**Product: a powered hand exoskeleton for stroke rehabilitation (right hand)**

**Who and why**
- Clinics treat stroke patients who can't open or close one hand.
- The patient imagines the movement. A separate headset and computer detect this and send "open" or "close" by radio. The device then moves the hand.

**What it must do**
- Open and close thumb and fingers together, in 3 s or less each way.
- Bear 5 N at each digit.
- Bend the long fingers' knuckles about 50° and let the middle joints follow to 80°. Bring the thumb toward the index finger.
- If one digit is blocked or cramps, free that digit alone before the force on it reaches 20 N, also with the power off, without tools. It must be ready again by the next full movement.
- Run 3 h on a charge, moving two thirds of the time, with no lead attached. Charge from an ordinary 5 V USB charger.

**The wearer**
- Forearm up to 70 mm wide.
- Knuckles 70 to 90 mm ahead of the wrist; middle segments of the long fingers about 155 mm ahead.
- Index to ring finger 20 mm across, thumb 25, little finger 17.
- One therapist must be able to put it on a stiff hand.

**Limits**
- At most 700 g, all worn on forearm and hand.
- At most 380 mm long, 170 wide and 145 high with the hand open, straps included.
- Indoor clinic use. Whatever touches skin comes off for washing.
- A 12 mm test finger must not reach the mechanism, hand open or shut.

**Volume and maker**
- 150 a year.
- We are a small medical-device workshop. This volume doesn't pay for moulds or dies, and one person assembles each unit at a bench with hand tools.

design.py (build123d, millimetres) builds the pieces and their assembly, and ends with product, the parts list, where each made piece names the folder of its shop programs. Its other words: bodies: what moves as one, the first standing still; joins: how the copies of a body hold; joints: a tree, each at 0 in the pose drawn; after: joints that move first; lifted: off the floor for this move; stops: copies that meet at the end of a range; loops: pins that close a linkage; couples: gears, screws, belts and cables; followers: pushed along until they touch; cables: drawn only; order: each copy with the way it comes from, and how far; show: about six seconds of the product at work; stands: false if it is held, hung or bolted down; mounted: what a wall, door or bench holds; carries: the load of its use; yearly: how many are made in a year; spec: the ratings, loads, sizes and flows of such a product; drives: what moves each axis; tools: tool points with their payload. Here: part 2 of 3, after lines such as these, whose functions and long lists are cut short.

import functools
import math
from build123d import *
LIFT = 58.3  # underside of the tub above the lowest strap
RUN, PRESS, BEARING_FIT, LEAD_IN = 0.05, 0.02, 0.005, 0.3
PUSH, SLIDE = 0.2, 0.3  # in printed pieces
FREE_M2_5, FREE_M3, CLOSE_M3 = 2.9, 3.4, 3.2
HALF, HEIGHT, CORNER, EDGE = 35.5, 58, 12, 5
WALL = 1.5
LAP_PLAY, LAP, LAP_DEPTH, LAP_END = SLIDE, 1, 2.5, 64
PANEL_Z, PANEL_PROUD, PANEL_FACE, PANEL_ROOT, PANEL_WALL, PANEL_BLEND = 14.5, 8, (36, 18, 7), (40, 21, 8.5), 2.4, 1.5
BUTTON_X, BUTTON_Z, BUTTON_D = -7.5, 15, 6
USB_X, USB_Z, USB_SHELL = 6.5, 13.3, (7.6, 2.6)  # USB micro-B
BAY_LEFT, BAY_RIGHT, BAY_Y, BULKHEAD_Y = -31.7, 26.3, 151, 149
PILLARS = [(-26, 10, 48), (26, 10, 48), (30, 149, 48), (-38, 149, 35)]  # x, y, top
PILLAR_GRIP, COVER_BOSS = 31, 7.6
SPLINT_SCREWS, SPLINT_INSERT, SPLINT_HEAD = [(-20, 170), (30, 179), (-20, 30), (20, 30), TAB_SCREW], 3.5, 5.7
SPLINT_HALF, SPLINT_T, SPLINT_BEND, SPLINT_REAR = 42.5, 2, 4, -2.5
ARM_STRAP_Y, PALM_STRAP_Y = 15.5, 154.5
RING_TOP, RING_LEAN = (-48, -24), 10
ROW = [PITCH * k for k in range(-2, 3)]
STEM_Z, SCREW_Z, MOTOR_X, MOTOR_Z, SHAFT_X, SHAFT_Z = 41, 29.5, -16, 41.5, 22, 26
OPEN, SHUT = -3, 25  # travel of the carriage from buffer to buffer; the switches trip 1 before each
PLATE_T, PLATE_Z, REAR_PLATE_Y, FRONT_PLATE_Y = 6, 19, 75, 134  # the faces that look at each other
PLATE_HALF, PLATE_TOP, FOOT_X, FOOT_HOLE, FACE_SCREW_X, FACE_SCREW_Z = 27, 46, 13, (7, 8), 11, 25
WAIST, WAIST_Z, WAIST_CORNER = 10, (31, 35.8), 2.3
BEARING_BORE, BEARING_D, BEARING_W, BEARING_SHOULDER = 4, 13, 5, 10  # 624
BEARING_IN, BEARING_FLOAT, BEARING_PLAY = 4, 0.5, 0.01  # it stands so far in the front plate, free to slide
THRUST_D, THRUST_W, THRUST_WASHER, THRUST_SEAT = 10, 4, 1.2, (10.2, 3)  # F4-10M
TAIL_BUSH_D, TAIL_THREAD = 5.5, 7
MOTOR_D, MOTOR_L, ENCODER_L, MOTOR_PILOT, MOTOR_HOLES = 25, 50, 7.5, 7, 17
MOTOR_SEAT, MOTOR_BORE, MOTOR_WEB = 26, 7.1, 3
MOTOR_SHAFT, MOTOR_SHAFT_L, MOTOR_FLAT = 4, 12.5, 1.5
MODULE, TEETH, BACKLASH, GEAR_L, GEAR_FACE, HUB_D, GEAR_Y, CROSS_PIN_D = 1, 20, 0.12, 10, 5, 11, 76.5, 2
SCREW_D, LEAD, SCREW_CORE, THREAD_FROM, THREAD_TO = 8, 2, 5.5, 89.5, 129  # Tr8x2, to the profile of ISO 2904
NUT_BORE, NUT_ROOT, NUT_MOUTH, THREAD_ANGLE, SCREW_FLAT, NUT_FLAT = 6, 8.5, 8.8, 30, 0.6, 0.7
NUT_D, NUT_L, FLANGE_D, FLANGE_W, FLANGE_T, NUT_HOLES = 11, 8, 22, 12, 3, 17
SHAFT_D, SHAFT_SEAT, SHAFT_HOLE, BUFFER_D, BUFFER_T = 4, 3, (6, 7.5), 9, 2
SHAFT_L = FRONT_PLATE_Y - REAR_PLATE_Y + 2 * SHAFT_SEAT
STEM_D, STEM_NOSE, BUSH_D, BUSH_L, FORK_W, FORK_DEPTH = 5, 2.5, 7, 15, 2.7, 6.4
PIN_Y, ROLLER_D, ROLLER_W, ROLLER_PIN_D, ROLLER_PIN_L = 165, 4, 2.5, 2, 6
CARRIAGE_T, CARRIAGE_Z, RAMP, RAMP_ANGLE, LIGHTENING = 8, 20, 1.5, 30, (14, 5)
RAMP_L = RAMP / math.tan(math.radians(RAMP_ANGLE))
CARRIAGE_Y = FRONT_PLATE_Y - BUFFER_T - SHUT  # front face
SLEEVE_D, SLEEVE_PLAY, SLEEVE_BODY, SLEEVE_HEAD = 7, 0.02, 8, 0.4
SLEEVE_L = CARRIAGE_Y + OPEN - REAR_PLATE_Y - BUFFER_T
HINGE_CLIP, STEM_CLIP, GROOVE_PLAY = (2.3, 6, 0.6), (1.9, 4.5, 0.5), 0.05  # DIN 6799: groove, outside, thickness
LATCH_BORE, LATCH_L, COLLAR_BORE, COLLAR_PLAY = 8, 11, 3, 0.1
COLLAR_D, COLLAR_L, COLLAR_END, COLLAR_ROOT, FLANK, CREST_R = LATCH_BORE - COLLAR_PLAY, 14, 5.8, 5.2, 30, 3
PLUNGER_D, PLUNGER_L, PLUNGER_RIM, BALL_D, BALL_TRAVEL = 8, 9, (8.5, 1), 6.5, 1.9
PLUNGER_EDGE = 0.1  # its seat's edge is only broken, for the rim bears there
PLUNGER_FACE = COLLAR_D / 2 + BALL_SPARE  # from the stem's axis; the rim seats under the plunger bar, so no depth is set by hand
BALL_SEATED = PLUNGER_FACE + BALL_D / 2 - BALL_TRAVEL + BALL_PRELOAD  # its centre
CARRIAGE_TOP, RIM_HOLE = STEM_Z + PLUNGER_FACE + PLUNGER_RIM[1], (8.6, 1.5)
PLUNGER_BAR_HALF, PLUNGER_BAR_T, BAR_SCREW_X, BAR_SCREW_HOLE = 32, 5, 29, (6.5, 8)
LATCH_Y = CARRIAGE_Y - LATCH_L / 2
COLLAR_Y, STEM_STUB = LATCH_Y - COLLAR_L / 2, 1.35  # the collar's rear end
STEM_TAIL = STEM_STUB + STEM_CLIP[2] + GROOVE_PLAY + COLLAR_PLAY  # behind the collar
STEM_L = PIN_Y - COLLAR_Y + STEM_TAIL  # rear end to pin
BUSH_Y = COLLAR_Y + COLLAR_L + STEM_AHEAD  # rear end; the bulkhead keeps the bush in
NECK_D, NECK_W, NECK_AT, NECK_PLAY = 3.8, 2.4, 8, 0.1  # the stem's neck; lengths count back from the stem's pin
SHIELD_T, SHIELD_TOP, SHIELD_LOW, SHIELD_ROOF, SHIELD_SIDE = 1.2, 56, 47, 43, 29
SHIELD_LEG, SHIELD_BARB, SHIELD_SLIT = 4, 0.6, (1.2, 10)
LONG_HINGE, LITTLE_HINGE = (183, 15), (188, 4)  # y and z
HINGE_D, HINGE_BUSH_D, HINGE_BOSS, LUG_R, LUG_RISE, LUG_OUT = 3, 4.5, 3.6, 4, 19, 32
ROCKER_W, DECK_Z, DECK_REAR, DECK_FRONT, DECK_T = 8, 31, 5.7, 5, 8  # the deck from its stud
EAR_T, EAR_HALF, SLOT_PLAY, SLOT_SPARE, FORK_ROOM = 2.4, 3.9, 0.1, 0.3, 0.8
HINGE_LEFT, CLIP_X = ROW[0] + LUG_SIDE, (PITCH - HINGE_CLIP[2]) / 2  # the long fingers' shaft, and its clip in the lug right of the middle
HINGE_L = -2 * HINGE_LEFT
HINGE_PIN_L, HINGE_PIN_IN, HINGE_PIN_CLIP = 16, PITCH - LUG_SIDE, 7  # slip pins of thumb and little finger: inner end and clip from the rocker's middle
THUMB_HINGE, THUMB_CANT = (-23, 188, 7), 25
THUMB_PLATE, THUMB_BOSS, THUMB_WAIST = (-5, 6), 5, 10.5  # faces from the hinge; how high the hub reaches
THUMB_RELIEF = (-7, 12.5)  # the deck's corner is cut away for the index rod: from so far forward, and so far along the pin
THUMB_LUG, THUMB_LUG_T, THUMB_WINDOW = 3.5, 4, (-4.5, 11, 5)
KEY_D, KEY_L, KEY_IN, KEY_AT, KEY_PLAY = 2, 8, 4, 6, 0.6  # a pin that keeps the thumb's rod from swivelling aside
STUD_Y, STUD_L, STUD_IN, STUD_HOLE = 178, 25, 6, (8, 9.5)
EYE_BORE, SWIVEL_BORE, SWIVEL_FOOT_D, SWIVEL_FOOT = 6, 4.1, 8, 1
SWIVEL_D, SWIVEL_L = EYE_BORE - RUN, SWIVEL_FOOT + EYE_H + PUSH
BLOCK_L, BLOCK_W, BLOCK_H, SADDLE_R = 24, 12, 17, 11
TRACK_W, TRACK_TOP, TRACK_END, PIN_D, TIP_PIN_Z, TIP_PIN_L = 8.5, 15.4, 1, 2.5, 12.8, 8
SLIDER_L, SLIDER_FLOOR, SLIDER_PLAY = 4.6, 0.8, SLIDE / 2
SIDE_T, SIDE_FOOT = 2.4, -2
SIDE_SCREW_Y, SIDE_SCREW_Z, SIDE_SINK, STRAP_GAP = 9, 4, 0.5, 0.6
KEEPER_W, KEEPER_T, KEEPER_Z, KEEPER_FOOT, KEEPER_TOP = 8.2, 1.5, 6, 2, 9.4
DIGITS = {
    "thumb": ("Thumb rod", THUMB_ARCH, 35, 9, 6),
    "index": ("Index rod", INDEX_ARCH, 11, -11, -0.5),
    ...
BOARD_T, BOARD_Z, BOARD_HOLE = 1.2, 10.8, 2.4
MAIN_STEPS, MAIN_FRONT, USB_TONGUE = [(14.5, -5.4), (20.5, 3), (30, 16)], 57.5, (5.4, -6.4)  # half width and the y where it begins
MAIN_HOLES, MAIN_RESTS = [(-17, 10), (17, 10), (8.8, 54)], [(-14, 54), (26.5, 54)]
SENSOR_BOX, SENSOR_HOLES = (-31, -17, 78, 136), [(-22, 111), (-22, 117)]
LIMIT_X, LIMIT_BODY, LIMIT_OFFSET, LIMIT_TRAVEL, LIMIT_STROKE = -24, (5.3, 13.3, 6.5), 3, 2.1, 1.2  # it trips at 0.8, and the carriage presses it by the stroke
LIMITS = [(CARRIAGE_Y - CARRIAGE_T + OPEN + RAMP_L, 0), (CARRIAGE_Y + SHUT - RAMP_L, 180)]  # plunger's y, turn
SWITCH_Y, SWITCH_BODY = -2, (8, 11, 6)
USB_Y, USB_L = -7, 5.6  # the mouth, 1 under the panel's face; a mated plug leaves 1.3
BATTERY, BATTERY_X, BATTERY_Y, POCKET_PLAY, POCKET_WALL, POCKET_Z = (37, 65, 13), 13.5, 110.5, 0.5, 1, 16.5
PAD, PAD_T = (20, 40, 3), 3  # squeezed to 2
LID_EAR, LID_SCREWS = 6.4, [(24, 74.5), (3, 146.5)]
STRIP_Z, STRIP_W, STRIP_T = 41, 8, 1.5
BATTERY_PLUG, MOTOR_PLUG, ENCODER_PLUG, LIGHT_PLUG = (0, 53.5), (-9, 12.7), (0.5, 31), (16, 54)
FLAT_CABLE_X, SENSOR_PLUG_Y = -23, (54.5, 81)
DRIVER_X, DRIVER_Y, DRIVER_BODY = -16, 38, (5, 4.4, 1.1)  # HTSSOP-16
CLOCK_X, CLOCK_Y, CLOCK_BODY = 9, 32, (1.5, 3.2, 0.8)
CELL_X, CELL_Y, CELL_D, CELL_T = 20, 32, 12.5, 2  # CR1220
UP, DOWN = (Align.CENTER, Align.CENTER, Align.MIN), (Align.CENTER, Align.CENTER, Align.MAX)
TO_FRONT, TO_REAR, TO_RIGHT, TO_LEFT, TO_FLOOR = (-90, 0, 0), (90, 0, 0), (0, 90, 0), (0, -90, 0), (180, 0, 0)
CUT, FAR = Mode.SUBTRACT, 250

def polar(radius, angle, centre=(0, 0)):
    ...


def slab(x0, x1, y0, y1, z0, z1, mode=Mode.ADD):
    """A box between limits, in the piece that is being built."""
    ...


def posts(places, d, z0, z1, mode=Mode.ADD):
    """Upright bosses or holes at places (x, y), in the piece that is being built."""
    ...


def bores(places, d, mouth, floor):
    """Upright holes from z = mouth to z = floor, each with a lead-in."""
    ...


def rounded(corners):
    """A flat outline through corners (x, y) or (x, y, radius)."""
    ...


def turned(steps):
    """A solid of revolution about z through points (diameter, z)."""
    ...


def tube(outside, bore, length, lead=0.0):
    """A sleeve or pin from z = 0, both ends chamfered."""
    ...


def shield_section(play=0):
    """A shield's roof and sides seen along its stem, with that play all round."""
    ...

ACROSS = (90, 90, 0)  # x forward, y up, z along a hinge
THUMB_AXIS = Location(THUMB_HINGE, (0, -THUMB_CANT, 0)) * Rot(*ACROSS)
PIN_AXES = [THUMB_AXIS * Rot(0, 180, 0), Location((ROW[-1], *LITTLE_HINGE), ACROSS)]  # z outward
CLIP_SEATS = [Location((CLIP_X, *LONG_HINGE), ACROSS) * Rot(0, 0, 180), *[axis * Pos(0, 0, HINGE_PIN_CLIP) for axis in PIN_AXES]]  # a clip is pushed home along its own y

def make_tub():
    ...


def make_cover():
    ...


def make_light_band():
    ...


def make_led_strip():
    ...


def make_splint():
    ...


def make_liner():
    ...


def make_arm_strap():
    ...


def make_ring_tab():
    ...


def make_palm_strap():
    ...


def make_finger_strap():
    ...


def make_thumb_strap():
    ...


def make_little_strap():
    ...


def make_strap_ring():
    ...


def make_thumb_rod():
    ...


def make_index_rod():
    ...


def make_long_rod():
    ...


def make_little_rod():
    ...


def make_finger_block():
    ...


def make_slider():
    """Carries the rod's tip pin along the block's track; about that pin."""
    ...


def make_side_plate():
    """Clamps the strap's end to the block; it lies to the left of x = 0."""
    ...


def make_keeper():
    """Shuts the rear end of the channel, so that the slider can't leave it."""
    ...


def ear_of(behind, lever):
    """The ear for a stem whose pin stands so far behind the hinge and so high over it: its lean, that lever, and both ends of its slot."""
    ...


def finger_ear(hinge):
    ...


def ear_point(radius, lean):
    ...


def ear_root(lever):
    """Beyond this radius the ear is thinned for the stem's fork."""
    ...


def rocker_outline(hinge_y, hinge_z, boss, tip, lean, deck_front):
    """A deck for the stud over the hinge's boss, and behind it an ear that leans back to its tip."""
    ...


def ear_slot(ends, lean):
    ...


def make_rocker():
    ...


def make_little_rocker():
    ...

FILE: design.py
CANTED = Rot(-THUMB_CANT, 0, 0)  # in the thumb rocker: z along its pin
THUMB_PIN = (THUMB_AXIS.inverse() * Pos(ROW[0], PIN_Y, STEM_Z)).position  # the stem's pin, seen along the thumb's
THUMB_LEAN, THUMB_LEVER, THUMB_SLOT = ear_of(-THUMB_PIN.X, THUMB_PIN.Y)
THUMB_STUD = (STUD_Y - THUMB_HINGE[1], DECK_Z - THUMB_HINGE[2], ROW[0] - THUMB_HINGE[0])
KEY_PLACE = polar(KEY_AT, -DIGITS["thumb"][2], THUMB_STUD[::2])  # x and z


def thumb_rocker_outline():
    inner, tip = ((CANTED * Pos(*ear_point(radius, THUMB_LEAN), THUMB_PIN.Z)).position for radius in THUMB_SLOT)
    lean = math.degrees(math.atan2(inner.X - tip.X, tip.Y - inner.Y))
    return rocker_outline(*THUMB_HINGE[1:], THUMB_BOSS, (tip.X, tip.Y), lean, KEY_AT + KEY_D)


def make_thumb_rocker():
    hub, root = ROCKER_W / 2, ear_root(THUMB_LEVER)
    with BuildPart() as rocker:
        extrude(Pos(0, 0, THUMB_PLATE[0]) * thumb_rocker_outline(), THUMB_PLATE[1] - THUMB_PLATE[0], dir=(0, 0, 1))
        posts([THUMB_WINDOW[:2]], THUMB_WINDOW[2], *THUMB_PLATE, CUT)
        with Locations(CANTED):
            slab(-FAR, FAR, -FAR, FAR, -FAR, -hub, CUT)
            slab(-FAR, FAR, -FAR, THUMB_WAIST, hub, FAR, CUT)
            slab(THUMB_RELIEF[0], FAR, -FAR, FAR, THUMB_RELIEF[1], FAR, CUT)
            bores([(0, 0)], HINGE_BUSH_D, -hub, hub)
        with Locations(CANTED * Rot(0, 0, THUMB_LEAN)):
            slab(-FAR, FAR, root, FAR, -FAR, THUMB_PIN.Z - EAR_T / 2, CUT)
            slab(-FAR, FAR, root, FAR, THUMB_PIN.Z + EAR_T / 2, FAR, CUT)
        extrude(CANTED * Pos(0, 0, THUMB_PIN.Z) * ear_slot(THUMB_SLOT, THUMB_LEAN), EAR_T, both=True, mode=CUT)
        with Locations(Location(THUMB_STUD, TO_FRONT)):
            tapped(4, 3.3, *STUD_HOLE)
        with Locations(Location((KEY_PLACE[0], THUMB_STUD[1], KEY_PLACE[1]), TO_FRONT)):
            tapped(KEY_D - PRESS, KEY_D - 0.2, KEY_IN, KEY_IN + 1)
    return rocker.part


def tapped(d, drill, depth, drilled):
    """A blind tapped or reamed hole down from the current places, ending in the drill's point."""
    add(turned([(0, 0), (d, 0), (d, -depth), (drill, -depth), (drill, -drilled), (0, -drilled - 0.3 * drill)]), mode=CUT)


def clip_groove(d, clip, start):
    """The groove for a clip in a round of that diameter, as (diameter, z)."""
    end = start + clip[2] + GROOVE_PLAY
    return [(d, start), (clip[0], start), (clip[0], end), (d, end)]


def slip_pin(length, groove):
    d = HINGE_D - RUN
    return turned([(0, 0), (d - 2 * LEAD_IN, 0), (d, LEAD_IN), *clip_groove(d, HINGE_CLIP, groove), (d, length - LEAD_IN), (d - 2 * LEAD_IN, length), (0, length)])


def make_hinge_shaft():
    return slip_pin(HINGE_L, CLIP_X - HINGE_LEFT)


def make_hinge_pin():
    return slip_pin(HINGE_PIN_L, HINGE_PIN_IN + HINGE_PIN_CLIP)


def make_swivel_sleeve():
    return turned([(SWIVEL_BORE, 0), (SWIVEL_FOOT_D, 0), (SWIVEL_FOOT_D, SWIVEL_FOOT), (SWIVEL_D, SWIVEL_FOOT), (SWIVEL_D, SWIVEL_L - PUSH),
                   (SWIVEL_D - 2 * PUSH, SWIVEL_L), (SWIVEL_BORE, SWIVEL_L)])


# Drive: plates lie with x to the right and y up from the lead screw, z toward the rear

SHAFTS = [(x, SHAFT_Z - SCREW_Z) for x in (-SHAFT_X, SHAFT_X)]
STEMS = [(x, STEM_Z - SCREW_Z) for x in ROW]
MOTOR = (MOTOR_X, MOTOR_Z - SCREW_Z)
MOTOR_SCREWS = [(MOTOR[0], MOTOR[1] + side * MOTOR_HOLES / 2) for side in (-1, 1)]
FACE_SCREWS = [(x, FACE_SCREW_Z - SCREW_Z) for x in (-FACE_SCREW_X, FACE_SCREW_X)]
NUT_SCREWS = [(side * NUT_HOLES / 2, 0) for side in (-1, 1)]
CARRIAGE_HOLES = [(side * LIGHTENING[0], SHAFT_Z - SCREW_Z) for side in (-1, 1)]
PLUNGERS, BAR_SCREWS = [(x, 0) for x in ROW], [(side * BAR_SCREW_X, 0) for side in (-1, 1)]  # in the plunger bar
PLATE_LOW = PLATE_Z - SCREW_Z


def rear_plate_outline():
    left, top = MOTOR[0] - MOTOR_D / 2, MOTOR[1] + MOTOR_D / 2
    return rounded([(left, PLATE_LOW, 2), (PLATE_HALF, PLATE_LOW, 2), (PLATE_HALF, 1, 4), (12, 1, 6), (-6, top, 12), (left, top, 12)])


def motor_seat():
    """The step that the motor stands on, open toward the plate's corner."""
    with BuildSketch() as seat, Locations((MOTOR[0] + MOTOR_SEAT / 2, MOTOR[1] - MOTOR_SEAT / 2)):
        RectangleRounded(40, 40, MOTOR_SEAT / 2, align=(Align.MAX, Align.MIN))
    return seat.sketch


def waisted_outline(bottom, height, half, corner):
    """Front plate and carriage: a bar for the guide shafts, a waist, and a bar of that half width for the stems."""
    right = [(PLATE_HALF, bottom, 2), (PLATE_HALF, WAIST_Z[0], 2), *[(WAIST, z, WAIST_CORNER) for z in WAIST_Z], (half, WAIST_Z[1], 2), (half, height, corner)]
    return rounded([(side * x, z - SCREW_Z, r) for side in (1, -1) for x, z, r in right[::side]])


def front_plate_outline():
    return waisted_outline(PLATE_Z, PLATE_TOP, PLATE_HALF, 2)


def carriage_outline():
    return waisted_outline(CARRIAGE_Z, CARRIAGE_TOP, PLUNGER_BAR_HALF, LEAD_IN)


def make_rear_plate():
    with BuildPart() as plate:
        extrude(rear_plate_outline(), PLATE_T, dir=(0, 0, 1))
        bores([(0, 0)], THRUST_SEAT[0], 0, THRUST_SEAT[1])
        bores([(0, 0)], TAIL_BUSH_D, THRUST_SEAT[1], PLATE_T)
        bores(SHAFTS, SHAFT_D, 0, SHAFT_SEAT)
        posts(SHAFTS, FREE_M2_5, 0, PLATE_T, CUT)
        extrude(Pos(0, 0, MOTOR_WEB) * motor_seat(), PLATE_T, dir=(0, 0, 1), mode=CUT)
        bores([MOTOR], MOTOR_BORE, MOTOR_WEB, 0)
        posts(MOTOR_SCREWS, FREE_M3, 0, PLATE_T, CUT)
        with Locations(*[Location((x, PLATE_LOW, PLATE_T / 2), TO_REAR) for x in (-FOOT_X, FOOT_X)]):
            tapped(3, 2.5, *FOOT_HOLE)
    return plate.part


def make_front_plate():
    with BuildPart() as plate:
        extrude(front_plate_outline(), PLATE_T, dir=(0, 0, 1))
        bores([(0, 0)], BEARING_D + BEARING_PLAY, PLATE_T, PLATE_T - BEARING_IN - BEARING_FLOAT)
        posts([(0, 0)], BEARING_SHOULDER, 0, PLATE_T, CUT)
        bores(SHAFTS, SHAFT_D, PLATE_T, PLATE_T - SHAFT_SEAT)
        posts(SHAFTS, FREE_M2_5, 0, PLATE_T, CUT)
        bores(STEMS, BUSH_D, PLATE_T, 0)
        posts(FACE_SCREWS, 3, 0, PLATE_T, CUT)
    return plate.part


def make_carriage():
    low, top = CARRIAGE_Z - SCREW_Z, CARRIAGE_TOP - SCREW_Z
    with BuildPart() as carriage:
        extrude(carriage_outline(), LATCH_L, dir=(0, 0, 1))
        slab(-FAR, FAR, -FAR, WAIST_Z[1] - SCREW_Z, CARRIAGE_T, FAR, CUT)
        with BuildSketch(Plane.YZ):  # ramps for the limit switches
            for z, way in ((0, 1), (CARRIAGE_T, -1)):
                with BuildLine():
                    Polyline((low, z), (low + RAMP, z), (low, z + way * RAMP_L), close=True)
                make_face()
        extrude(amount=FAR, both=True, mode=CUT)
        bores([(0, 0)], NUT_D, CARRIAGE_T, 0)
        posts(NUT_SCREWS, 3, 0, CARRIAGE_T, CUT)
        posts(CARRIAGE_HOLES, LIGHTENING[1], 0, CARRIAGE_T, CUT)
        bores(SHAFTS, SLEEVE_D, CARRIAGE_T, 0)
        with Locations(*[Location((x, y, 0), TO_FLOOR) for x, y in SHAFTS]):
            CounterSinkHole(SLEEVE_D / 2, SLEEVE_D / 2 + SLEEVE_HEAD, counter_sink_angle=90)
        bores(STEMS, LATCH_BORE, 0, LATCH_L)
        bores(STEMS, LATCH_BORE, LATCH_L, 0)
        with Locations(*[Location((x, top, LATCH_L / 2), TO_FRONT) for x in ROW]):
            add(turned([(0, 0), (RIM_HOLE[0], 0), (RIM_HOLE[0], -RIM_HOLE[1]), (0, -RIM_HOLE[1] - 0.3 * RIM_HOLE[0])]), mode=CUT)
        with Locations(*[Location((x, top, LATCH_L / 2), TO_FRONT) for x, _ in BAR_SCREWS]):
            tapped(2.5, 2.05, *BAR_SCREW_HOLE)
    return carriage.part


def plunger_bar_outline():
    with BuildSketch() as outline:
        SlotOverall(2 * PLUNGER_BAR_HALF, LATCH_L)
    return outline.sketch


def make_plunger_bar():
    """From its underside, which lies on the carriage; the plungers' rims locate it there."""
    with BuildPart() as bar:
        extrude(plunger_bar_outline(), PLUNGER_BAR_T)
        with Locations(*[Location(spot, TO_FLOOR) for spot in PLUNGERS]):
            CounterSinkHole(PLUNGER_D / 2, PLUNGER_D / 2 + PLUNGER_EDGE, counter_sink_angle=90)
        posts(BAR_SCREWS, FREE_M2_5, 0, PLUNGER_BAR_T, CUT)
    return bar.part


def guide_sleeve(nose):
    """Its shoulder takes the buffer's blow; nose is its front end as (diameter, z)."""
    seat = SLEEVE_D - SLEEVE_PLAY
    return turned([(SHAFT_D, nose[0][1]), *nose, (seat, CARRIAGE_T), (SLEEVE_BODY, CARRIAGE_T), (SLEEVE_BODY, SLEEVE_L - LEAD_IN),
                   (SLEEVE_BODY - 2 * LEAD_IN, SLEEVE_L), (SHAFT_D, SLEEVE_L)])


def make_guide_sleeve():
    seat = SLEEVE_D - SLEEVE_PLAY
    return guide_sleeve([(seat + 2 * SLEEVE_HEAD, 0), (seat, SLEEVE_HEAD)])


def make_guide_shaft():
    with BuildPart() as shaft:
        add(tube(SHAFT_D - RUN, 0, SHAFT_L, LEAD_IN))
        with Locations((0, 0, SHAFT_L), Location((0, 0, 0), TO_FLOOR)):
            tapped(2.5, 2.05, *SHAFT_HOLE)
    return shaft.part


SPIGOT_D, SPIGOT_L = COLLAR_BORE - COLLAR_PLAY, STEM_TAIL + COLLAR_L  # the stem's rear end, up to the shoulder that the collar bears on


def make_stem():
    """Along z from its rear end; the fork's slot runs along y, the pin along x."""
    d, length, neck = STEM_D - RUN, STEM_L + STEM_NOSE, STEM_L - NECK_AT
    spigot = [(SPIGOT_D - 2 * LEAD_IN, 0), (SPIGOT_D, LEAD_IN), *clip_groove(SPIGOT_D, STEM_CLIP, STEM_STUB), (SPIGOT_D, SPIGOT_L)]
    with BuildPart() as stem:
        add(turned([(0, 0), *spigot, (d - 2 * LEAD_IN, SPIGOT_L), (d, SPIGOT_L + LEAD_IN), (d, neck - NECK_W), (NECK_D, neck - NECK_W), (NECK_D, neck), (d, neck),
                    (d, length - LEAD_IN), (d - 2 * LEAD_IN, length), (0, length)]))
        slab(-FORK_W / 2, FORK_W / 2, -STEM_D, STEM_D, STEM_L - FORK_DEPTH, FAR, CUT)
        with Locations(Location((0, 0, STEM_L), TO_RIGHT)):
            Cylinder((ROLLER_PIN_D - PRESS) / 2, STEM_D, mode=CUT)
    return stem.part


def collar_steps():
    """A collar's outside as (diameter, z): a cone that lifts the ball, a land, the flank that the ball bears on, and the same again."""
    z, radius = polar(BALL_D / 2, 270 - FLANK, (COLLAR_L / 2, BALL_SEATED))
    run = 1 / math.tan(math.radians(FLANK))
    rear = [(COLLAR_END, 0), (COLLAR_D, run * (COLLAR_D - COLLAR_END) / 2), *[(d, z - run * (d / 2 - radius)) for d in (COLLAR_D, COLLAR_ROOT)]]
    return [*rear, *[(d, COLLAR_L - z) for d, z in reversed(rear)]]


def collar_section():
    """Half a section, x the radius; the ball meets no edge, for both ends of each land are rounded."""
    outside = [(d / 2, z, CREST_R) if d == COLLAR_D else (d / 2, z) for d, z in collar_steps()]
    return rounded([(COLLAR_BORE / 2, 0), *outside, (COLLAR_BORE / 2 + LEAD_IN, COLLAR_L), (COLLAR_BORE / 2, COLLAR_L - LEAD_IN)])


def make_latch_collar():
    with BuildPart() as collar:
        revolve(Plane.XZ * collar_section(), Axis.Z)
    return collar.part


def make_shield():
    """About its stem's pin: a roof, two sides that are cut back to clear the carriage, and a front wall whose slit legs snap over the stem's neck."""
    front, low, under = -NECK_AT - NECK_PLAY, SHIELD_LOW - STEM_Z, SHIELD_TOP - SHIELD_T - STEM_Z
    throat, (slit, slit_top) = NECK_D / 2 - SHIELD_BARB, SHIELD_SLIT
    with BuildPart() as shield:
        extrude(Plane.XZ.offset(-front) * shield_section(), SHIELD_ROOF + front, dir=(0, -1, 0))
        relief = [(-SHIELD_ROOF, low), (under - low - SHIELD_SIDE, low), (-SHIELD_SIDE, under), (-SHIELD_ROOF, under)]
        extrude(Plane.YZ * rounded(relief), ROCKER_W, both=True, mode=CUT)
        with BuildSketch(Plane.XZ.offset(-front)):
            add(rounded([(side * x, *rest) for side in (1, -1) for x, *rest in ((ROCKER_W / 2, -SHIELD_LEG, 0.8), (ROCKER_W / 2, under))[::side]]))
            Circle((NECK_D + NECK_PLAY) / 2, mode=CUT)
            mouth = [(throat + 1, -SHIELD_LEG), (throat, -NECK_D / 2), (throat, 0)]
            add(rounded([(side * x, z) for side in (1, -1) for x, z in mouth[::side]]), mode=CUT)
            SlotCenterPoint((0, slit_top / 2), (0, slit_top), slit, mode=CUT)
        extrude(amount=NECK_W - 2 * NECK_PLAY)
        fillet(shield.faces().sort_by(Axis.Z)[-1].edges().sort_by(Axis.Y)[-1], 1)
    return shield.part


THRUST_Y = [REAR_PLATE_Y - PLATE_T, REAR_PLATE_Y - THRUST_SEAT[1]]  # the rear plate's two faces that take the screw's thrust
TAIL_NUT_Y, SHOULDER_Y = THRUST_Y[0] - THRUST_W, THRUST_Y[1] + THRUST_W
SCREW_REAR = TAIL_NUT_Y - TAIL_THREAD + 0.5  # the lead screw's z = 0
SCREW_L = FRONT_PLATE_Y + BEARING_IN - SCREW_REAR
PLAIN_REAR, PLAIN_FRONT, TAIL_L = THREAD_FROM - SCREW_REAR, SCREW_REAR + SCREW_L - THREAD_TO, SHOULDER_Y - SCREW_REAR
TAIL_D, JOURNAL_D = BEARING_BORE, BEARING_BORE + BEARING_FIT
HUB_MIDDLE = (GEAR_L - GEAR_FACE) / 2
CROSS_PIN_Z = GEAR_Y + HUB_MIDDLE - SCREW_REAR


def screw_end(journal, length, plain):
    """One end of the lead screw as (diameter, depth): journal, neck, and the rise to the thread."""
    neck = SCREW_CORE - RUN
    return [(journal - 2 * LEAD_IN, 0), (journal, LEAD_IN), (journal, length), (neck, length),
            (neck, plain - (SCREW_D - neck) / 2), (SCREW_D, plain)]


def cut_thread(root, beyond, flat, start, end):
    """A right-hand trapezoidal groove from its root's diameter to beyond the crest, on +x at z = start."""
    mouth = flat + abs(beyond - root) * math.tan(math.radians(THREAD_ANGLE / 2))
    with BuildPart(mode=Mode.PRIVATE) as turn:
        with BuildLine():
            Helix(LEAD, LEAD, root / 2)
        with BuildSketch(Plane.XZ):
            Polygon((root / 2, -flat / 2), (beyond / 2, -mouth / 2), (beyond / 2, mouth / 2), (root / 2, flat / 2), align=None)
        sweep(is_frenet=True)
    for k in range(-1, math.ceil((end - start) / LEAD) + 1):
        add(Pos(0, 0, start + k * LEAD) * turn.part, mode=CUT, clean=False)


def make_lead_screw():
    with BuildPart() as screw:
        rear, front = screw_end(TAIL_D, TAIL_L, PLAIN_REAR), screw_end(JOURNAL_D, BEARING_W, PLAIN_FRONT)
        add(turned([(0, 0), *rear, *[(d, SCREW_L - z) for d, z in reversed(front)], (0, SCREW_L)]))
        cut_thread(SCREW_CORE, SCREW_D + 0.4, SCREW_FLAT, PLAIN_REAR, SCREW_L - PLAIN_FRONT)
        with Locations(Location((0, 0, CROSS_PIN_Z), TO_FRONT)):
            Cylinder((CROSS_PIN_D - PRESS) / 2, SCREW_D, mode=CUT)
    return screw.part


def make_lead_nut():
    with BuildPart() as nut:
        add(turned([(0, -FLANGE_T), (FLANGE_D, -FLANGE_T), (FLANGE_D, 0), (NUT_D - RUN, 0), (NUT_D - RUN, NUT_L - LEAD_IN), (NUT_D - RUN - 2 * LEAD_IN, NUT_L), (0, NUT_L)]))
        slab(-FAR, FAR, -FLANGE_W / 2, FLANGE_W / 2, -FAR, FAR, Mode.INTERSECT)
        with Locations((0, 0, NUT_L), Location((0, 0, -FLANGE_T), TO_FLOOR)):
            CounterSinkHole(NUT_BORE / 2, NUT_MOUTH / 2, counter_sink_angle=90)
        cut_thread(NUT_ROOT, NUT_BORE - 0.4, NUT_FLAT, -FLANGE_T, NUT_L)
        posts(NUT_SCREWS, CLOSE_M3, -FLANGE_T, 0, CUT)
    return nut.part


def gear_outline():
    """Involute teeth, 20 degrees, the first on +x."""
    pitch, angle = MODULE * TEETH / 2, math.radians(20)
    base, root, tip = pitch * math.cos(angle), pitch - 1.25 * MODULE, pitch + MODULE
    involute = lambda a: math.tan(a) - a
    half = lambda r: math.degrees((math.pi * MODULE / 2 - BACKLASH) / (2 * pitch) + involute(angle) - involute(math.acos(min(base / r, 1))))
    radii = [base + (tip - base) * k / 4 for k in range(5)]
    with BuildSketch() as outline:
        with BuildLine():
            for middle in (360 * k / TEETH for k in range(TEETH)):
                for side in (-1, 1):
                    Line(polar(root, middle + side * half(base)), polar(base, middle + side * half(base)))
                    Spline(*[polar(r, middle + side * half(r)) for r in radii])
                CenterArc((0, 0), tip, middle - half(tip), 2 * half(tip))
                CenterArc((0, 0), root, middle + half(base), 360 / TEETH - 2 * half(base))
        make_face()
    return outline.sketch


def gear(bore):
    with BuildPart() as blank:
        Cylinder(HUB_D / 2, GEAR_L, align=UP)
        extrude(Pos(0, 0, GEAR_L - GEAR_FACE) * gear_outline(), GEAR_FACE, dir=(0, 0, 1))
        bores([(0, 0)], bore, 0, GEAR_L)
    return blank.part


def make_pinion():
    with BuildPart() as pinion:
        add(gear(MOTOR_SHAFT))
        with Locations(Location((0, 0, HUB_MIDDLE), TO_FRONT)):
            Cylinder(1.5, HUB_D, align=UP, mode=CUT)
    return pinion.part


def make_wheel():
    with BuildPart() as wheel:
        add(gear(SCREW_CORE))
        with Locations(Location((0, 0, HUB_MIDDLE), TO_FRONT)):
            Cylinder(CROSS_PIN_D / 2, HUB_D + 1, mode=CUT)
    return wheel.part


def buffer_outline():
    with BuildSketch() as outline:
        Circle(BUFFER_D / 2)
        Circle((SHAFT_D - RUN) / 2, mode=CUT)
    return outline.sketch


def lid_outline(play):
    """The pocket's mouth with an ear for each screw, less the play all round."""
    with BuildSketch() as outline:
        with Locations((BATTERY_X, BATTERY_Y)):
            Rectangle(*[v + 2 * (POCKET_PLAY - play) for v in BATTERY[:2]])
        SlotCenterPoint((BATTERY_X, BATTERY_Y), LID_SCREWS[0], LID_EAR + 2 * (SLIDE - play))
    return outline.sketch


def pad_outline():
    with BuildSketch() as outline:
        RectangleRounded(*PAD)
    return outline.sketch


def flat(outline, thickness):
    with BuildPart() as piece:
        extrude(outline, thickness, dir=(0, 0, 1))
    return piece.part


def make_buffer():
    return flat(buffer_outline(), BUFFER_T)


def make_battery_lid():
    with BuildPart() as lid:
        extrude(lid_outline(SLIDE), WALL, dir=(0, 0, 1))
        with Locations(*[Location((x, y, 0), TO_FLOOR) for x, y in LID_SCREWS]):
            CounterSinkHole(1.1, 1.9, counter_sink_angle=90)
    return lid.part


def make_battery_pad():
    return flat(pad_outline(), PAD_T)


# Boards

def main_board_outline():
    ends = [y for _, y in MAIN_STEPS[1:]] + [MAIN_FRONT]
    right = [(half, y, 1.5) for (half, start), end in zip(MAIN_STEPS, ends) for y in (start, end)]
    half, edge = USB_TONGUE
    tongue = [(USB_X - half - 1, MAIN_STEPS[0][1]), (USB_X - half + 1, edge), (USB_X + half - 1, edge), (USB_X + half + 1, MAIN_STEPS[0][1])]
    return rounded([*tongue, *right, *[(-x, y, r) for x, y, r in reversed(right)]])


def sensor_board_outline():
    x0, x1, y0, y1 = SENSOR_BOX
    return rounded([(x0, y0, 1), (x1, y0, 1), (x1, y1, 1), (x0, y1, 1)])


def board(outline, holes):
    with BuildPart() as laminate:
        extrude(outline, BOARD_T, dir=(0, 0, 1))
        posts(holes, BOARD_HOLE, 0, BOARD_T, CUT)
    return laminate.part


def make_main_board():
    return board(main_board_outline(), MAIN_HOLES)


def make_sensor_board():
    return board(sensor_board_outline(), SENSOR_HOLES)


# Bought parts

def brick(width, length, height, edge=0.4):
    with BuildPart() as piece:
        Box(width, length, height, align=UP)
        fillet(piece.edges().filter_by(Axis.Z), edge)
    return piece.part


def make_gearmotor():
    with BuildPart() as motor:
        end = -MOTOR_L - ENCODER_L
        add(turned([(MOTOR_SHAFT + 0.04, 2.5), (MOTOR_PILOT, 2.5), (MOTOR_PILOT, 0), (MOTOR_D, 0), (MOTOR_D, -19), (24.4, -19), (24.4, end + 1), (22.4, end),
                    (0, end), (0, -8), (MOTOR_SHAFT + 0.04, -8)]))
        posts([(0, side * MOTOR_HOLES / 2) for side in (-1, 1)], 3, -5, 0, CUT)
    return motor.part


def make_gearmotor_shaft():
    with BuildPart() as shaft:
        posts([(0, 0)], MOTOR_SHAFT - 0.02, -7.9, MOTOR_SHAFT_L)
        slab(-MOTOR_SHAFT, MOTOR_SHAFT, MOTOR_FLAT, MOTOR_SHAFT, 4, MOTOR_SHAFT_L, CUT)
    return shaft.part


def make_ball_plunger():
    """From the face that its ball stands out of."""
    rim, high = PLUNGER_RIM
    with BuildPart() as body:
        add(turned([(0, 0), (rim, 0), (rim, high), (PLUNGER_D, high), (PLUNGER_D, PLUNGER_L - 0.5), (PLUNGER_D - 1, PLUNGER_L), (0, PLUNGER_L)]))
        posts([(0, 0)], BALL_D + RUN, 0, BALL_D + PUSH, CUT)
    return body.part


def make_plunger_ball():
    with BuildPart() as ball:
        Sphere(BALL_D / 2)
    return ball.part


def make_limit_switch():
    """About its plunger."""
    with BuildPart() as switch:
        with Locations((0, LIMIT_OFFSET)):
            add(brick(*LIMIT_BODY))
        posts([(0, 0)], 2.1, 1, LIMIT_BODY[2], CUT)
    return switch.part


def make_limit_plunger():
    top = CARRIAGE_Z + LIMIT_STROKE - BOARD_Z - BOARD_T
    with BuildPart() as plunger:
        posts([(0, 0)], 2, 1 + LIMIT_TRAVEL, top - 1)
        with Locations((0, 0, top - 1)):
            Sphere(1)
    return plunger.part


def make_power_switch():
    """From its front face, standing on the board."""
    with BuildPart() as switch:
        with Locations((0, SWITCH_BODY[1] / 2)):
            add(brick(*SWITCH_BODY))
        slab(-1.5, 1.5, 0, 5, 1.5, 4.5, CUT)
    return switch.part

def make_power_button():
    with BuildPart() as button:
        slab(-1.4, 1.4, -1.4, 1.4, -3.5, 1.5)
        posts([(0, 0)], BUTTON_D, 1.5, SWITCH_Y + PANEL_PROUD)
        fillet(button.edges().sort_by(Axis.Z)[-1], 0.6)
    return button.part


def make_usb_socket():
    """From its mouth, lying on the board."""
    width, height = USB_SHELL
    with BuildPart() as socket:
        with BuildSketch(Plane.XZ), Locations((0, height / 2)):
            RectangleRounded(width, height, 0.8)
        extrude(amount=-USB_L)
        with BuildSketch(Plane.XZ), Locations((0, height / 2)):
            RectangleRounded(6.9, 1.9, 0.6)
            with Locations((0, 0.35)):
                Rectangle(5, 0.6, mode=CUT)
        extrude(amount=-3.6, mode=CUT)
    return socket.part


def plug(width, depth, height):
    """A wire-to-board socket with its keyed plug in it."""
    with BuildPart() as pair:
        add(brick(width, depth, height))
        slab(0.8 - width / 2, width / 2 - 0.8, 0.7 - depth / 2, depth / 2 - 0.7, height, height + 2)
        slab(-1, 1, depth / 2 - 0.7, depth / 2, height, height + 1.2)
    return pair.part


def make_sensor_plug():
    """A side-entry socket with its plug, whose wires leave toward +y."""
    with BuildPart() as pair:
        add(brick(8.3, 4.2, 4.2))
        slab(-3.1, 3.1, 2.1, 4.5, 0.6, 3.6)
    return pair.part


def socket_screw(d, length, head, height, key, dome=False):
    with BuildPart() as screw:
        crown = [(head, 0.2), (0.85 * head, 0.55 * height), (0.5 * head, height)] if dome else [(head, height - 0.3), (head - 0.6, height)]
        add(turned([(0, -length), (0.77 * d, -length), (d, 0.12 * d - length), (d, 0), (head, 0), *crown, (0, height)]))
        with BuildSketch(Plane.XY.offset(height)):
            RegularPolygon(key / 2, 6, major_radius=False)
        extrude(amount=-0.55 * height, mode=CUT)
    return screw.part


def cross_screw(steps, top):
    with BuildPart() as screw:
        add(turned(steps))
        with Locations((0, 0, top)):
            for turn in (0, 90):
                Box(2.2, 0.5, 0.8, rotation=(0, 0, turn), align=DOWN, mode=CUT)
    return screw.part


def set_screw(d, length, key):
    with BuildPart() as screw:
        add(turned([(0, -length), (0.77 * d, -length), (d, 0.12 * d - length), (d, 0), (0, 0)]))
        with BuildSketch():
            RegularPolygon(key / 2, 6, major_radius=False)
        extrude(amount=-0.4 * d, mode=CUT)
    return screw.part


def make_lock_nut():
    with BuildPart() as nut:
        with BuildSketch():
            RegularPolygon(3.5, 6, major_radius=False)
        extrude(amount=5)
        add(turned([(4, 0), (7, 0), (8.1, 0.4), (8.1, 2.8), (7, 3.2), (6.6, 3.2), (6.6, 4.5), (5.6, 5), (4, 5)]), mode=Mode.INTERSECT)
    return nut.part


def e_clip(groove, outside, thickness):
    with BuildPart() as clip:
        add(tube(outside, groove, thickness))
        slab(-0.42 * groove, 0.42 * groove, 0, outside, 0, thickness, CUT)
    return clip.part


# Places

WORN = Location((0, 0, LIFT))


def place(x, y, z, turn=(0, 0, 0)):
    return WORN * Location((x, y, z), turn)


def on_plate(spots, y, turn):
    return [place(x, y, SCREW_Z + up, turn) for x, up in spots]


STUDS = [place(x, STUD_Y, DECK_Z) for x in ROW]
RODS = [stud * Pos(0, 0, SWIVEL_FOOT) * Rot(0, 0, digit[2]) for stud, digit in zip(STUDS, DIGITS.values())]
TIPS = [at * Pos(0, *digit[1][-1]) * Rot(digit[3], 0, 0) for at, digit in zip(RODS, DIGITS.values())]
BLOCKS = [at * Pos(0, -digit[4], -TIP_PIN_Z) for at, digit in zip(TIPS, DIGITS.values())]
MESH = math.degrees(math.atan2(MOTOR[1], -MOTOR[0]))  # the wheel seen from the pinion
BOARD_TOP, CARRIAGE_REAR = BOARD_Z + BOARD_T, CARRIAGE_Y - CARRIAGE_T
SCREW_TURN = 360 * (THREAD_FROM + LEAD / 2 - CARRIAGE_REAR + FLANGE_T) / LEAD % 360  # the screw's ridge lies in the nut's groove
PINION = place(MOTOR_X, GEAR_Y, MOTOR_Z, TO_FRONT) * Rot(0, 0, 2 * MESH + 180 / TEETH - SCREW_TURN)
WHEEL = place(0, GEAR_Y, SCREW_Z, TO_FRONT) * Rot(0, 0, SCREW_TURN)
BEARING = place(0, SCREW_REAR + SCREW_L - BEARING_W, SCREW_Z, TO_FRONT)
THRUSTS = [place(0, y, SCREW_Z, turn) for y, turn in zip(THRUST_Y, (TO_REAR, TO_FRONT))]
STEM_AXES = [place(x, 0, STEM_Z, (0, -cant, 0)) for x, cant in zip(ROW, (THUMB_CANT, 0, 0, 0, 0))]
TAILS, COLLARS, FORKS = ([at * Location((0, y, 0), turn) for at in STEM_AXES] for y, turn in ((COLLAR_Y - STEM_TAIL, TO_FRONT), (COLLAR_Y, TO_FRONT), (PIN_Y, TO_RIGHT)))
LATCHES = [place(x, LATCH_Y, STEM_Z) for x in ROW]
HINGES = [WORN * THUMB_AXIS, *[place(x, *LONG_HINGE, ACROSS) for x in ROW[1:4]], place(ROW[4], *LITTLE_HINGE, ACROSS)]

if __name__ == "__main__":
    rocker, long_rod, block, side_plate, keeper = make_rocker(), make_long_rod(), make_finger_block(), make_side_plate(), make_keeper()
    stem, latch_collar, shield, hinge_pin = make_stem(), make_latch_collar(), make_shield(), make_hinge_pin()
    ball_plunger, ball, clip, stem_clip = make_ball_plunger(), make_plunger_ball(), e_clip(*HINGE_CLIP), e_clip(*STEM_CLIP)
    finger_strap, swivel, lock_nut, sleeve, shaft, buffer = make_finger_strap(), make_swivel_sleeve(), make_lock_nut(), make_guide_sleeve(), make_guide_shaft(), make_buffer()
    limit, plunger, slider, sensor_plug = make_limit_switch(), make_limit_plunger(), make_slider(), make_sensor_plug()
    m3x6, m3x10, m3x16 = (socket_screw(3, length, 5.7, 1.65, 2, True) for length in (6, 10, 16))
    m2_5x8, m2_5x10 = (socket_screw(2.5, length, 4.7, 1.4, 1.5, True) for length in (8, 10))
    m3x35, stud = socket_screw(3, 35, 5.5, 3, 2.5), set_screw(4, STUD_L, 2)
    tapping = cross_screw([(0, -6.5), (0.4, -6.5), (2.2, -4.75), (2.2, 0), (4.2, 0), (4.2, 1.05), (2.8, 1.83), (0, 1.83)], 1.83)
    sunk = cross_screw([(0, -6), (1.4, -6), (2, -5.5), (2, -0.9), (3.8, 0), (0, 0)], 0)
    splint_screw = cross_screw([(0, -6), (2, -6), (2.5, -5.75), (2.5, -1.55), (5.6, 0), (0, 0)], 0)
    insert, small_insert = (turned([(d, 0), (d + 1, 0), (d + 1, -4), (d, -4)]) for d in (3, 2.5))
    bush, hinge_bush, roller = tube(BUSH_D, STEM_D, BUSH_L), tube(HINGE_BUSH_D, HINGE_D, ROCKER_W), tube(ROLLER_D, ROLLER_PIN_D + PRESS, ROLLER_W)
    thrust_race, thrust_washer = tube(THRUST_D, BEARING_BORE + 0.2, THRUST_W - THRUST_WASHER - RUN), tube(THRUST_D - 0.2, BEARING_BORE, THRUST_WASHER)
    stem_pin, tip_pin = tube(ROLLER_PIN_D, 0, ROLLER_PIN_L, 0.2), tube(PIN_D, 0, TIP_PIN_L, 0.25)

    assembly = Compound(children=[
        WORN * make_tub(),  # Tub-1
        WORN * make_cover(),  # Cover-1
        WORN * make_light_band(),  # Light band-1
        WORN * make_led_strip(),  # LED strip-1
        *[place(x, y, top, TO_FLOOR) * insert for x, y, top in PILLARS],  # Cover insert
        *[place(x, y, top - PILLAR_GRIP, TO_FLOOR) * m3x35 for x, y, top in PILLARS],  # Cover screw
        WORN * make_splint(),  # Splint-1
        WORN * make_liner(),  # Liner-1
        *[place(x, y, 0, TO_FLOOR) * small_insert for x, y in SPLINT_SCREWS],  # Splint insert
        *[place(x, y, -SPLINT_T, TO_FLOOR) * splint_screw for x, y in SPLINT_SCREWS],  # Splint screw
        place(0, ARM_STRAP_Y, 0) * make_arm_strap(),  # Arm strap-1
        place(0, ARM_STRAP_Y, 0) * make_ring_tab(),  # Ring tab-1
        place(RING_TOP[0], ARM_STRAP_Y, RING_TOP[1], (0, 90 - RING_LEAN, 0)) * make_strap_ring(),  # Strap ring-1
        place(0, PALM_STRAP_Y, 0) * make_palm_strap(),  # Palm strap-1

        place(0, REAR_PLATE_Y, SCREW_Z, TO_REAR) * make_rear_plate(),  # Rear plate-1
        place(0, FRONT_PLATE_Y + PLATE_T, SCREW_Z, TO_REAR) * make_front_plate(),  # Front plate-1
        *[at * shaft for at in on_plate(SHAFTS, REAR_PLATE_Y - SHAFT_SEAT, TO_FRONT)],  # Guide shaft
        *[at * m2_5x8 for at in on_plate(SHAFTS, REAR_PLATE_Y - PLATE_T, TO_REAR) + on_plate(SHAFTS, FRONT_PLATE_Y + PLATE_T, TO_FRONT)],  # Shaft screw
        *[at * buffer for at in on_plate(SHAFTS, REAR_PLATE_Y, TO_FRONT) + on_plate(SHAFTS, FRONT_PLATE_Y, TO_REAR)],  # Buffer
        *[at * bush for at in on_plate(STEMS, BUSH_Y, TO_FRONT)],  # Stem bush
        *[place(x, REAR_PLATE_Y - PLATE_T / 2, PLATE_Z - 4, TO_FLOOR) * m3x10 for x in (-FOOT_X, FOOT_X)],  # Foot screw
        *[at * m3x16 for at in on_plate(FACE_SCREWS, BAY_Y, TO_FRONT)],  # Face screw
        place(MOTOR_X, REAR_PLATE_Y - MOTOR_WEB, MOTOR_Z, TO_FRONT) * make_gearmotor(),  # Gearmotor-1
        PINION * Pos(0, 0, REAR_PLATE_Y - MOTOR_WEB - GEAR_Y) * make_gearmotor_shaft(),  # Gearmotor shaft-1
        *[at * m3x6 for at in on_plate(MOTOR_SCREWS, REAR_PLATE_Y, TO_FRONT)],  # Motor screw
        PINION * make_pinion(),  # Pinion-1
        PINION * Location((0, MOTOR_FLAT + 4, HUB_MIDDLE), TO_FRONT) * set_screw(3, 4, 1.5),  # Set screw-1
        WHEEL * make_wheel(),  # Wheel-1
        WHEEL * Location((0, -5, HUB_MIDDLE), TO_FRONT) * tube(CROSS_PIN_D, 0, 10, 0.2),  # Cross pin-1
        WHEEL * Pos(0, 0, SCREW_REAR - GEAR_Y) * make_lead_screw(),  # Lead screw-1
        BEARING * tube(BEARING_D, 7.2, BEARING_W, 0.3),  # Bearing outer ring-1
        BEARING * tube(7.1, BEARING_BORE, BEARING_W),  # Bearing inner ring-1
        *[at * thrust_race for at in THRUSTS],  # Thrust race
        *[at * Pos(0, 0, THRUST_W - THRUST_WASHER) * thrust_washer for at in THRUSTS],  # Thrust washer
        place(0, THRUST_Y[0], SCREW_Z, TO_FRONT) * tube(TAIL_BUSH_D, TAIL_D + RUN, THRUST_Y[1] - THRUST_Y[0]),  # Tail bush-1
        place(0, TAIL_NUT_Y, SCREW_Z, TO_REAR) * lock_nut,  # Tail nut-1

        place(0, CARRIAGE_Y, SCREW_Z, TO_REAR) * make_carriage(),  # Carriage-1
        place(0, CARRIAGE_REAR, SCREW_Z, TO_FRONT) * make_lead_nut(),  # Lead nut-1
        *[at * m3x10 for at in on_plate(NUT_SCREWS, CARRIAGE_REAR - FLANGE_T, TO_REAR)],  # Nut screw
        *[at * sleeve for at in on_plate(SHAFTS, CARRIAGE_Y, TO_REAR)],  # Guide sleeve
        place(0, LATCH_Y, CARRIAGE_TOP) * make_plunger_bar(),  # Plunger bar-1
        *[place(x, LATCH_Y, CARRIAGE_TOP + PLUNGER_BAR_T) * m2_5x10 for x, _ in BAR_SCREWS],  # Bar screw
        *[at * Pos(0, 0, PLUNGER_FACE) * ball_plunger for at in LATCHES[1:4]],  # Ball plunger
        *[at * Pos(0, 0, BALL_SEATED) * ball for at in LATCHES[1:4]],  # Plunger ball
        *[at * Pos(0, 0, PLUNGER_FACE) * ball_plunger for at in LATCHES[::4]],  # Weak plunger
        *[at * Pos(0, 0, BALL_SEATED) * ball for at in LATCHES[::4]],  # Weak plunger ball
        *[at * stem for at in TAILS],  # Stem
        *[at * latch_collar for at in COLLARS],  # Latch collar
        *[at * Pos(0, 0, STEM_STUB) * stem_clip for at in TAILS],  # Stem clip
        *[at * Pos(0, 0, -ROLLER_PIN_L / 2) * stem_pin for at in FORKS],  # Stem pin
        *[at * Pos(0, 0, -ROLLER_W / 2) * roller for at in FORKS],  # Roller
        *[place(x, PIN_Y, STEM_Z) * shield for x in ROW],  # Shield

        place(HINGE_LEFT, *LONG_HINGE, TO_RIGHT) * make_hinge_shaft(),  # Hinge shaft-1
        WORN * PIN_AXES[0] * Pos(0, 0, -HINGE_PIN_IN) * hinge_pin,  # Thumb pin-1
        WORN * PIN_AXES[1] * Pos(0, 0, -HINGE_PIN_IN) * hinge_pin,  # Little pin-1
        *[WORN * at * clip for at in CLIP_SEATS],  # Clip
        place(*THUMB_HINGE, ACROSS) * make_thumb_rocker(),  # Thumb rocker-1
        *[at * rocker for at in HINGES[1:4]],  # Rocker
        HINGES[4] * make_little_rocker(),  # Little rocker-1
        *[at * Pos(0, 0, -ROCKER_W / 2) * hinge_bush for at in HINGES],  # Hinge bush
        RODS[0] * Pos(0, KEY_AT, -SWIVEL_FOOT - KEY_IN) * tube(KEY_D, 0, KEY_L, 0.2),  # Key pin-1
        *[at * Pos(0, 0, STUD_L - STUD_IN) * stud for at in STUDS],  # Stud
        *[at * swivel for at in STUDS],  # Swivel sleeve
        *[at * Pos(0, 0, SWIVEL_L) * lock_nut for at in STUDS],  # Lock nut
        RODS[0] * make_thumb_rod(),  # Thumb rod-1
        RODS[1] * make_index_rod(),  # Index rod-1
        *[at * long_rod for at in RODS[2:4]],  # Long rod
        RODS[4] * make_little_rod(),  # Little rod-1
        *[at * Location((-TIP_PIN_L / 2, 0, 0), TO_RIGHT) * tip_pin for at in TIPS],  # Tip pin
        *[at * slider for at in TIPS],  # Slider
        *[at * block for at in BLOCKS],  # Finger block
        *[at * Pos(-BLOCK_W / 2, 0, 0) * side_plate for at in BLOCKS],  # Side plate
        *[at * Location((SIDE_SINK - BLOCK_W / 2 - SIDE_T, y, SIDE_SCREW_Z), TO_LEFT) * sunk for at in BLOCKS for y in (-SIDE_SCREW_Y, SIDE_SCREW_Y)],  # Side screw
        *[at * Location((0, -BLOCK_L / 2, KEEPER_Z), TO_REAR) * keeper for at in BLOCKS],  # Keeper
        *[at * Location((0, -BLOCK_L / 2 - KEEPER_T, KEEPER_Z), TO_REAR) * tapping for at in BLOCKS],  # Keeper screw
        BLOCKS[0] * make_thumb_strap(),  # Thumb strap-1
        *[at * finger_strap for at in BLOCKS[1:4]],  # Finger strap
        BLOCKS[4] * make_little_strap(),  # Little strap-1

        place(0, 0, BOARD_Z) * make_main_board(),  # Main board-1
        place(BUTTON_X, SWITCH_Y, BOARD_TOP) * make_power_switch(),  # Power switch-1
        place(BUTTON_X, SWITCH_Y, BUTTON_Z, TO_REAR) * make_power_button(),  # Power button-1
        place(USB_X, USB_Y, BOARD_TOP) * make_usb_socket(),  # USB socket-1
        place(DRIVER_X, DRIVER_Y, BOARD_TOP) * brick(*DRIVER_BODY),  # Motor driver-1
        place(CLOCK_X, CLOCK_Y, BOARD_TOP) * brick(*CLOCK_BODY),  # Clock chip-1
        place(CELL_X, CELL_Y, BOARD_TOP) * tube(CELL_D, 0, CELL_T, 0.2),  # Clock cell-1
        place(*BATTERY_PLUG, BOARD_TOP) * plug(9.9, 5.8, 7),  # Battery plug-1
        place(*MOTOR_PLUG, BOARD_TOP) * plug(7.4, 5.8, 7),  # Motor plug-1
        place(*ENCODER_PLUG, BOARD_TOP, (0, 0, 90)) * plug(9.9, 4.5, 6),  # Encoder plug-1
        place(*LIGHT_PLUG, BOARD_TOP) * plug(5.9, 4.5, 6),  # Light plug-1
        *[place(FLAT_CABLE_X, y, BOARD_TOP, (0, 0, turn)) * sensor_plug for y, turn in zip(SENSOR_PLUG_Y, (0, 180))],  # Sensor plug
        place(0, 0, BOARD_Z) * make_sensor_board(),  # Sensor board-1
        *[place(LIMIT_X, y, BOARD_TOP, (0, 0, turn)) * limit for y, turn in LIMITS],  # Limit switch
        *[place(LIMIT_X, y, BOARD_TOP) * plunger for y, _ in LIMITS],  # Limit plunger
        *[place(*spot, BOARD_TOP) * tapping for spot in MAIN_HOLES + SENSOR_HOLES],  # Board screw
        place(BATTERY_X, BATTERY_Y, WALL) * brick(*BATTERY, 2),  # Battery-1
        place(BATTERY_X, BATTERY_Y, POCKET_Z - PAD_T) * make_battery_pad(),  # Battery pad-1
        WORN * make_battery_lid(),  # Battery lid-1
        *[place(*spot, 0, TO_FLOOR) * sunk for spot in LID_SCREWS],  # Lid screw
    ])


def point(x, y, z):
    return [x, y, z + LIFT]


def way(at, *local):
    """A direction of a placed piece, in the product's frame."""
    return [round(v, 5) for v in (at * Pos(*local)).position - at.position]


def copies(name, *numbers):
    return [f"{name}-{n}" for n in numbers]


def made(folder, material, finish, **more):
    return {"folder": folder, "material": material, "finish": finish, **more}


def bought(name, finish=None, grams=None, **more):
    return {"bought": name, **({"finish": finish} if finish else {}), **({"grams": grams} if grams else {}), **more}


def female(d, pitch, start, end):
    return {"male": False, "d": d, "pitch": pitch, "from": list(start), "to": list(end)}


def put(names, source=None, travel=None, **more):
    return {"put": names if isinstance(names, list) else [names], **({"from": source, "travel": travel} if source else {}), **more}


def wire(d, colour, *stations):
    """A wire inside the housing through stations (x, y, z, direction)."""
    return {"d": d, "finish": f"{colour} plastic", "through": [["frame", point(*spot), list(heading)] for *spot, heading in stations]}


def rocker_angle(travel, lean, lever):
    """How far a rocker dips at that travel of its stem."""
    return lean + math.degrees(math.atan(travel / lever - math.tan(math.radians(lean))))


def pose(grip):
    return {"grip": grip, **{f"{name} latch": 0 for name in DIGITS}, **{f"{name} tilt": CURL[name] * grip / SHUT for name in DIGITS}}


RIGHT, LEFT, AHEAD, BACK, TOP, BELOW = [1, 0, 0], [-1, 0, 0], [0, 1, 0], [0, -1, 0], [0, 0, 1], [0, 0, -1]
FIVE = range(1, 6)
ROD_COPIES = ["Thumb rod-1", "Index rod-1", "Long rod-1", "Long rod-2", "Little rod-1"]
STRAP_COPIES = ["Thumb strap-1", *copies("Finger strap", 1, 2, 3), "Little strap-1"]
ROCKER_COPIES = ["Thumb rocker-1", *copies("Rocker", 1, 2, 3), "Little rocker-1"]
PLUNGER_COPIES = ["Weak plunger-1", *copies("Ball plunger", 1, 2, 3), "Weak plunger-2"]
BALL_COPIES = ["Weak plunger ball-1", *copies("Plunger ball", 1, 2, 3), "Weak plunger ball-2"]
AXLE_COPIES = ["Hinge shaft-1", "Thumb pin-1", "Little pin-1"]
EARS = [(THUMB_LEAN, THUMB_LEVER), *[finger_ear(hinge)[:2] for hinge in (*3 * [LONG_HINGE], LITTLE_HINGE)]]
BOARD_PARTS = ["Motor driver-1", "Clock chip-1", "Clock cell-1", "USB socket-1", "Battery plug-1", "Motor plug-1", "Encoder plug-1", "Light plug-1", "Sensor plug-1"]
SWIVELS = [(-2.5, 2.5), (-8, 3), (-2, 8), (-5, 2), (-83, 15)]
TILTS = [(-85, 85), (-106, 66), (-100, 75), (-113, 62), (-83, 69)]  # until the rod meets its slider, block or keeper
SLIDE_REAR = (BLOCK_L - SLIDER_L) / 2
SLIDE_FRONT = SLIDE_REAR - TRACK_END
MID_STROKE = (OPEN + SHUT) / 2
BESIDE = {name: {f"{other} latch": travel - MID_STROKE} for short, long in (("thumb", "index"), ("little", "ring")) for name, other, travel in ((short, long, SHUT), (long, short, 0))}
GEARMOTOR = "gear motor 25 mm with Hall encoder, brushed, 7.4 V 9 W, metal spur gearbox 20:1, 0.14 N m at 300 rpm"
LIMIT, SWITCH = "subminiature limit switch, long stroke, 30 V 0.1 A", "latching push switch, angled, 30 V 0.3 A"
PLUNGER, WEAK_PLUNGER = (f"press-in spring ball plunger 8 x 9 with collar, hardened ball 6.5, stroke 1.9, {force} N" for force in ("25 to 45", "12 to 22"))
THRUST = "thrust ball bearing F4-10M, 4 x 10 x 4"
DARK, WHITE, BLACK, WEBBING = "black anodised aluminium", "#eeeef2 plastic", "#1c1c1e plastic", "#1b1c20 fabric"

XH_TOP, PH_TOP, GH_Z = BOARD_TOP + 9, BOARD_TOP + 8, BOARD_TOP + 2.1
LEADS_X, LEADS_Y = MOTOR_X + 12.2, REAR_PLATE_Y - MOTOR_WEB - MOTOR_L - ENCODER_L + 1.5  # where the motor's six leads leave its cap
STRIP_X = HALF - WALL - LAP_PLAY - LAP - STRIP_T / 2
CURL = dict(zip(DIGITS, (18, 55, 60, 50, 35)))  # tilt of each block over a whole stroke of its stem

bodies, joints, loops, stops, followers, digit_steps, link_steps = {}, [], [], [], [], [], []
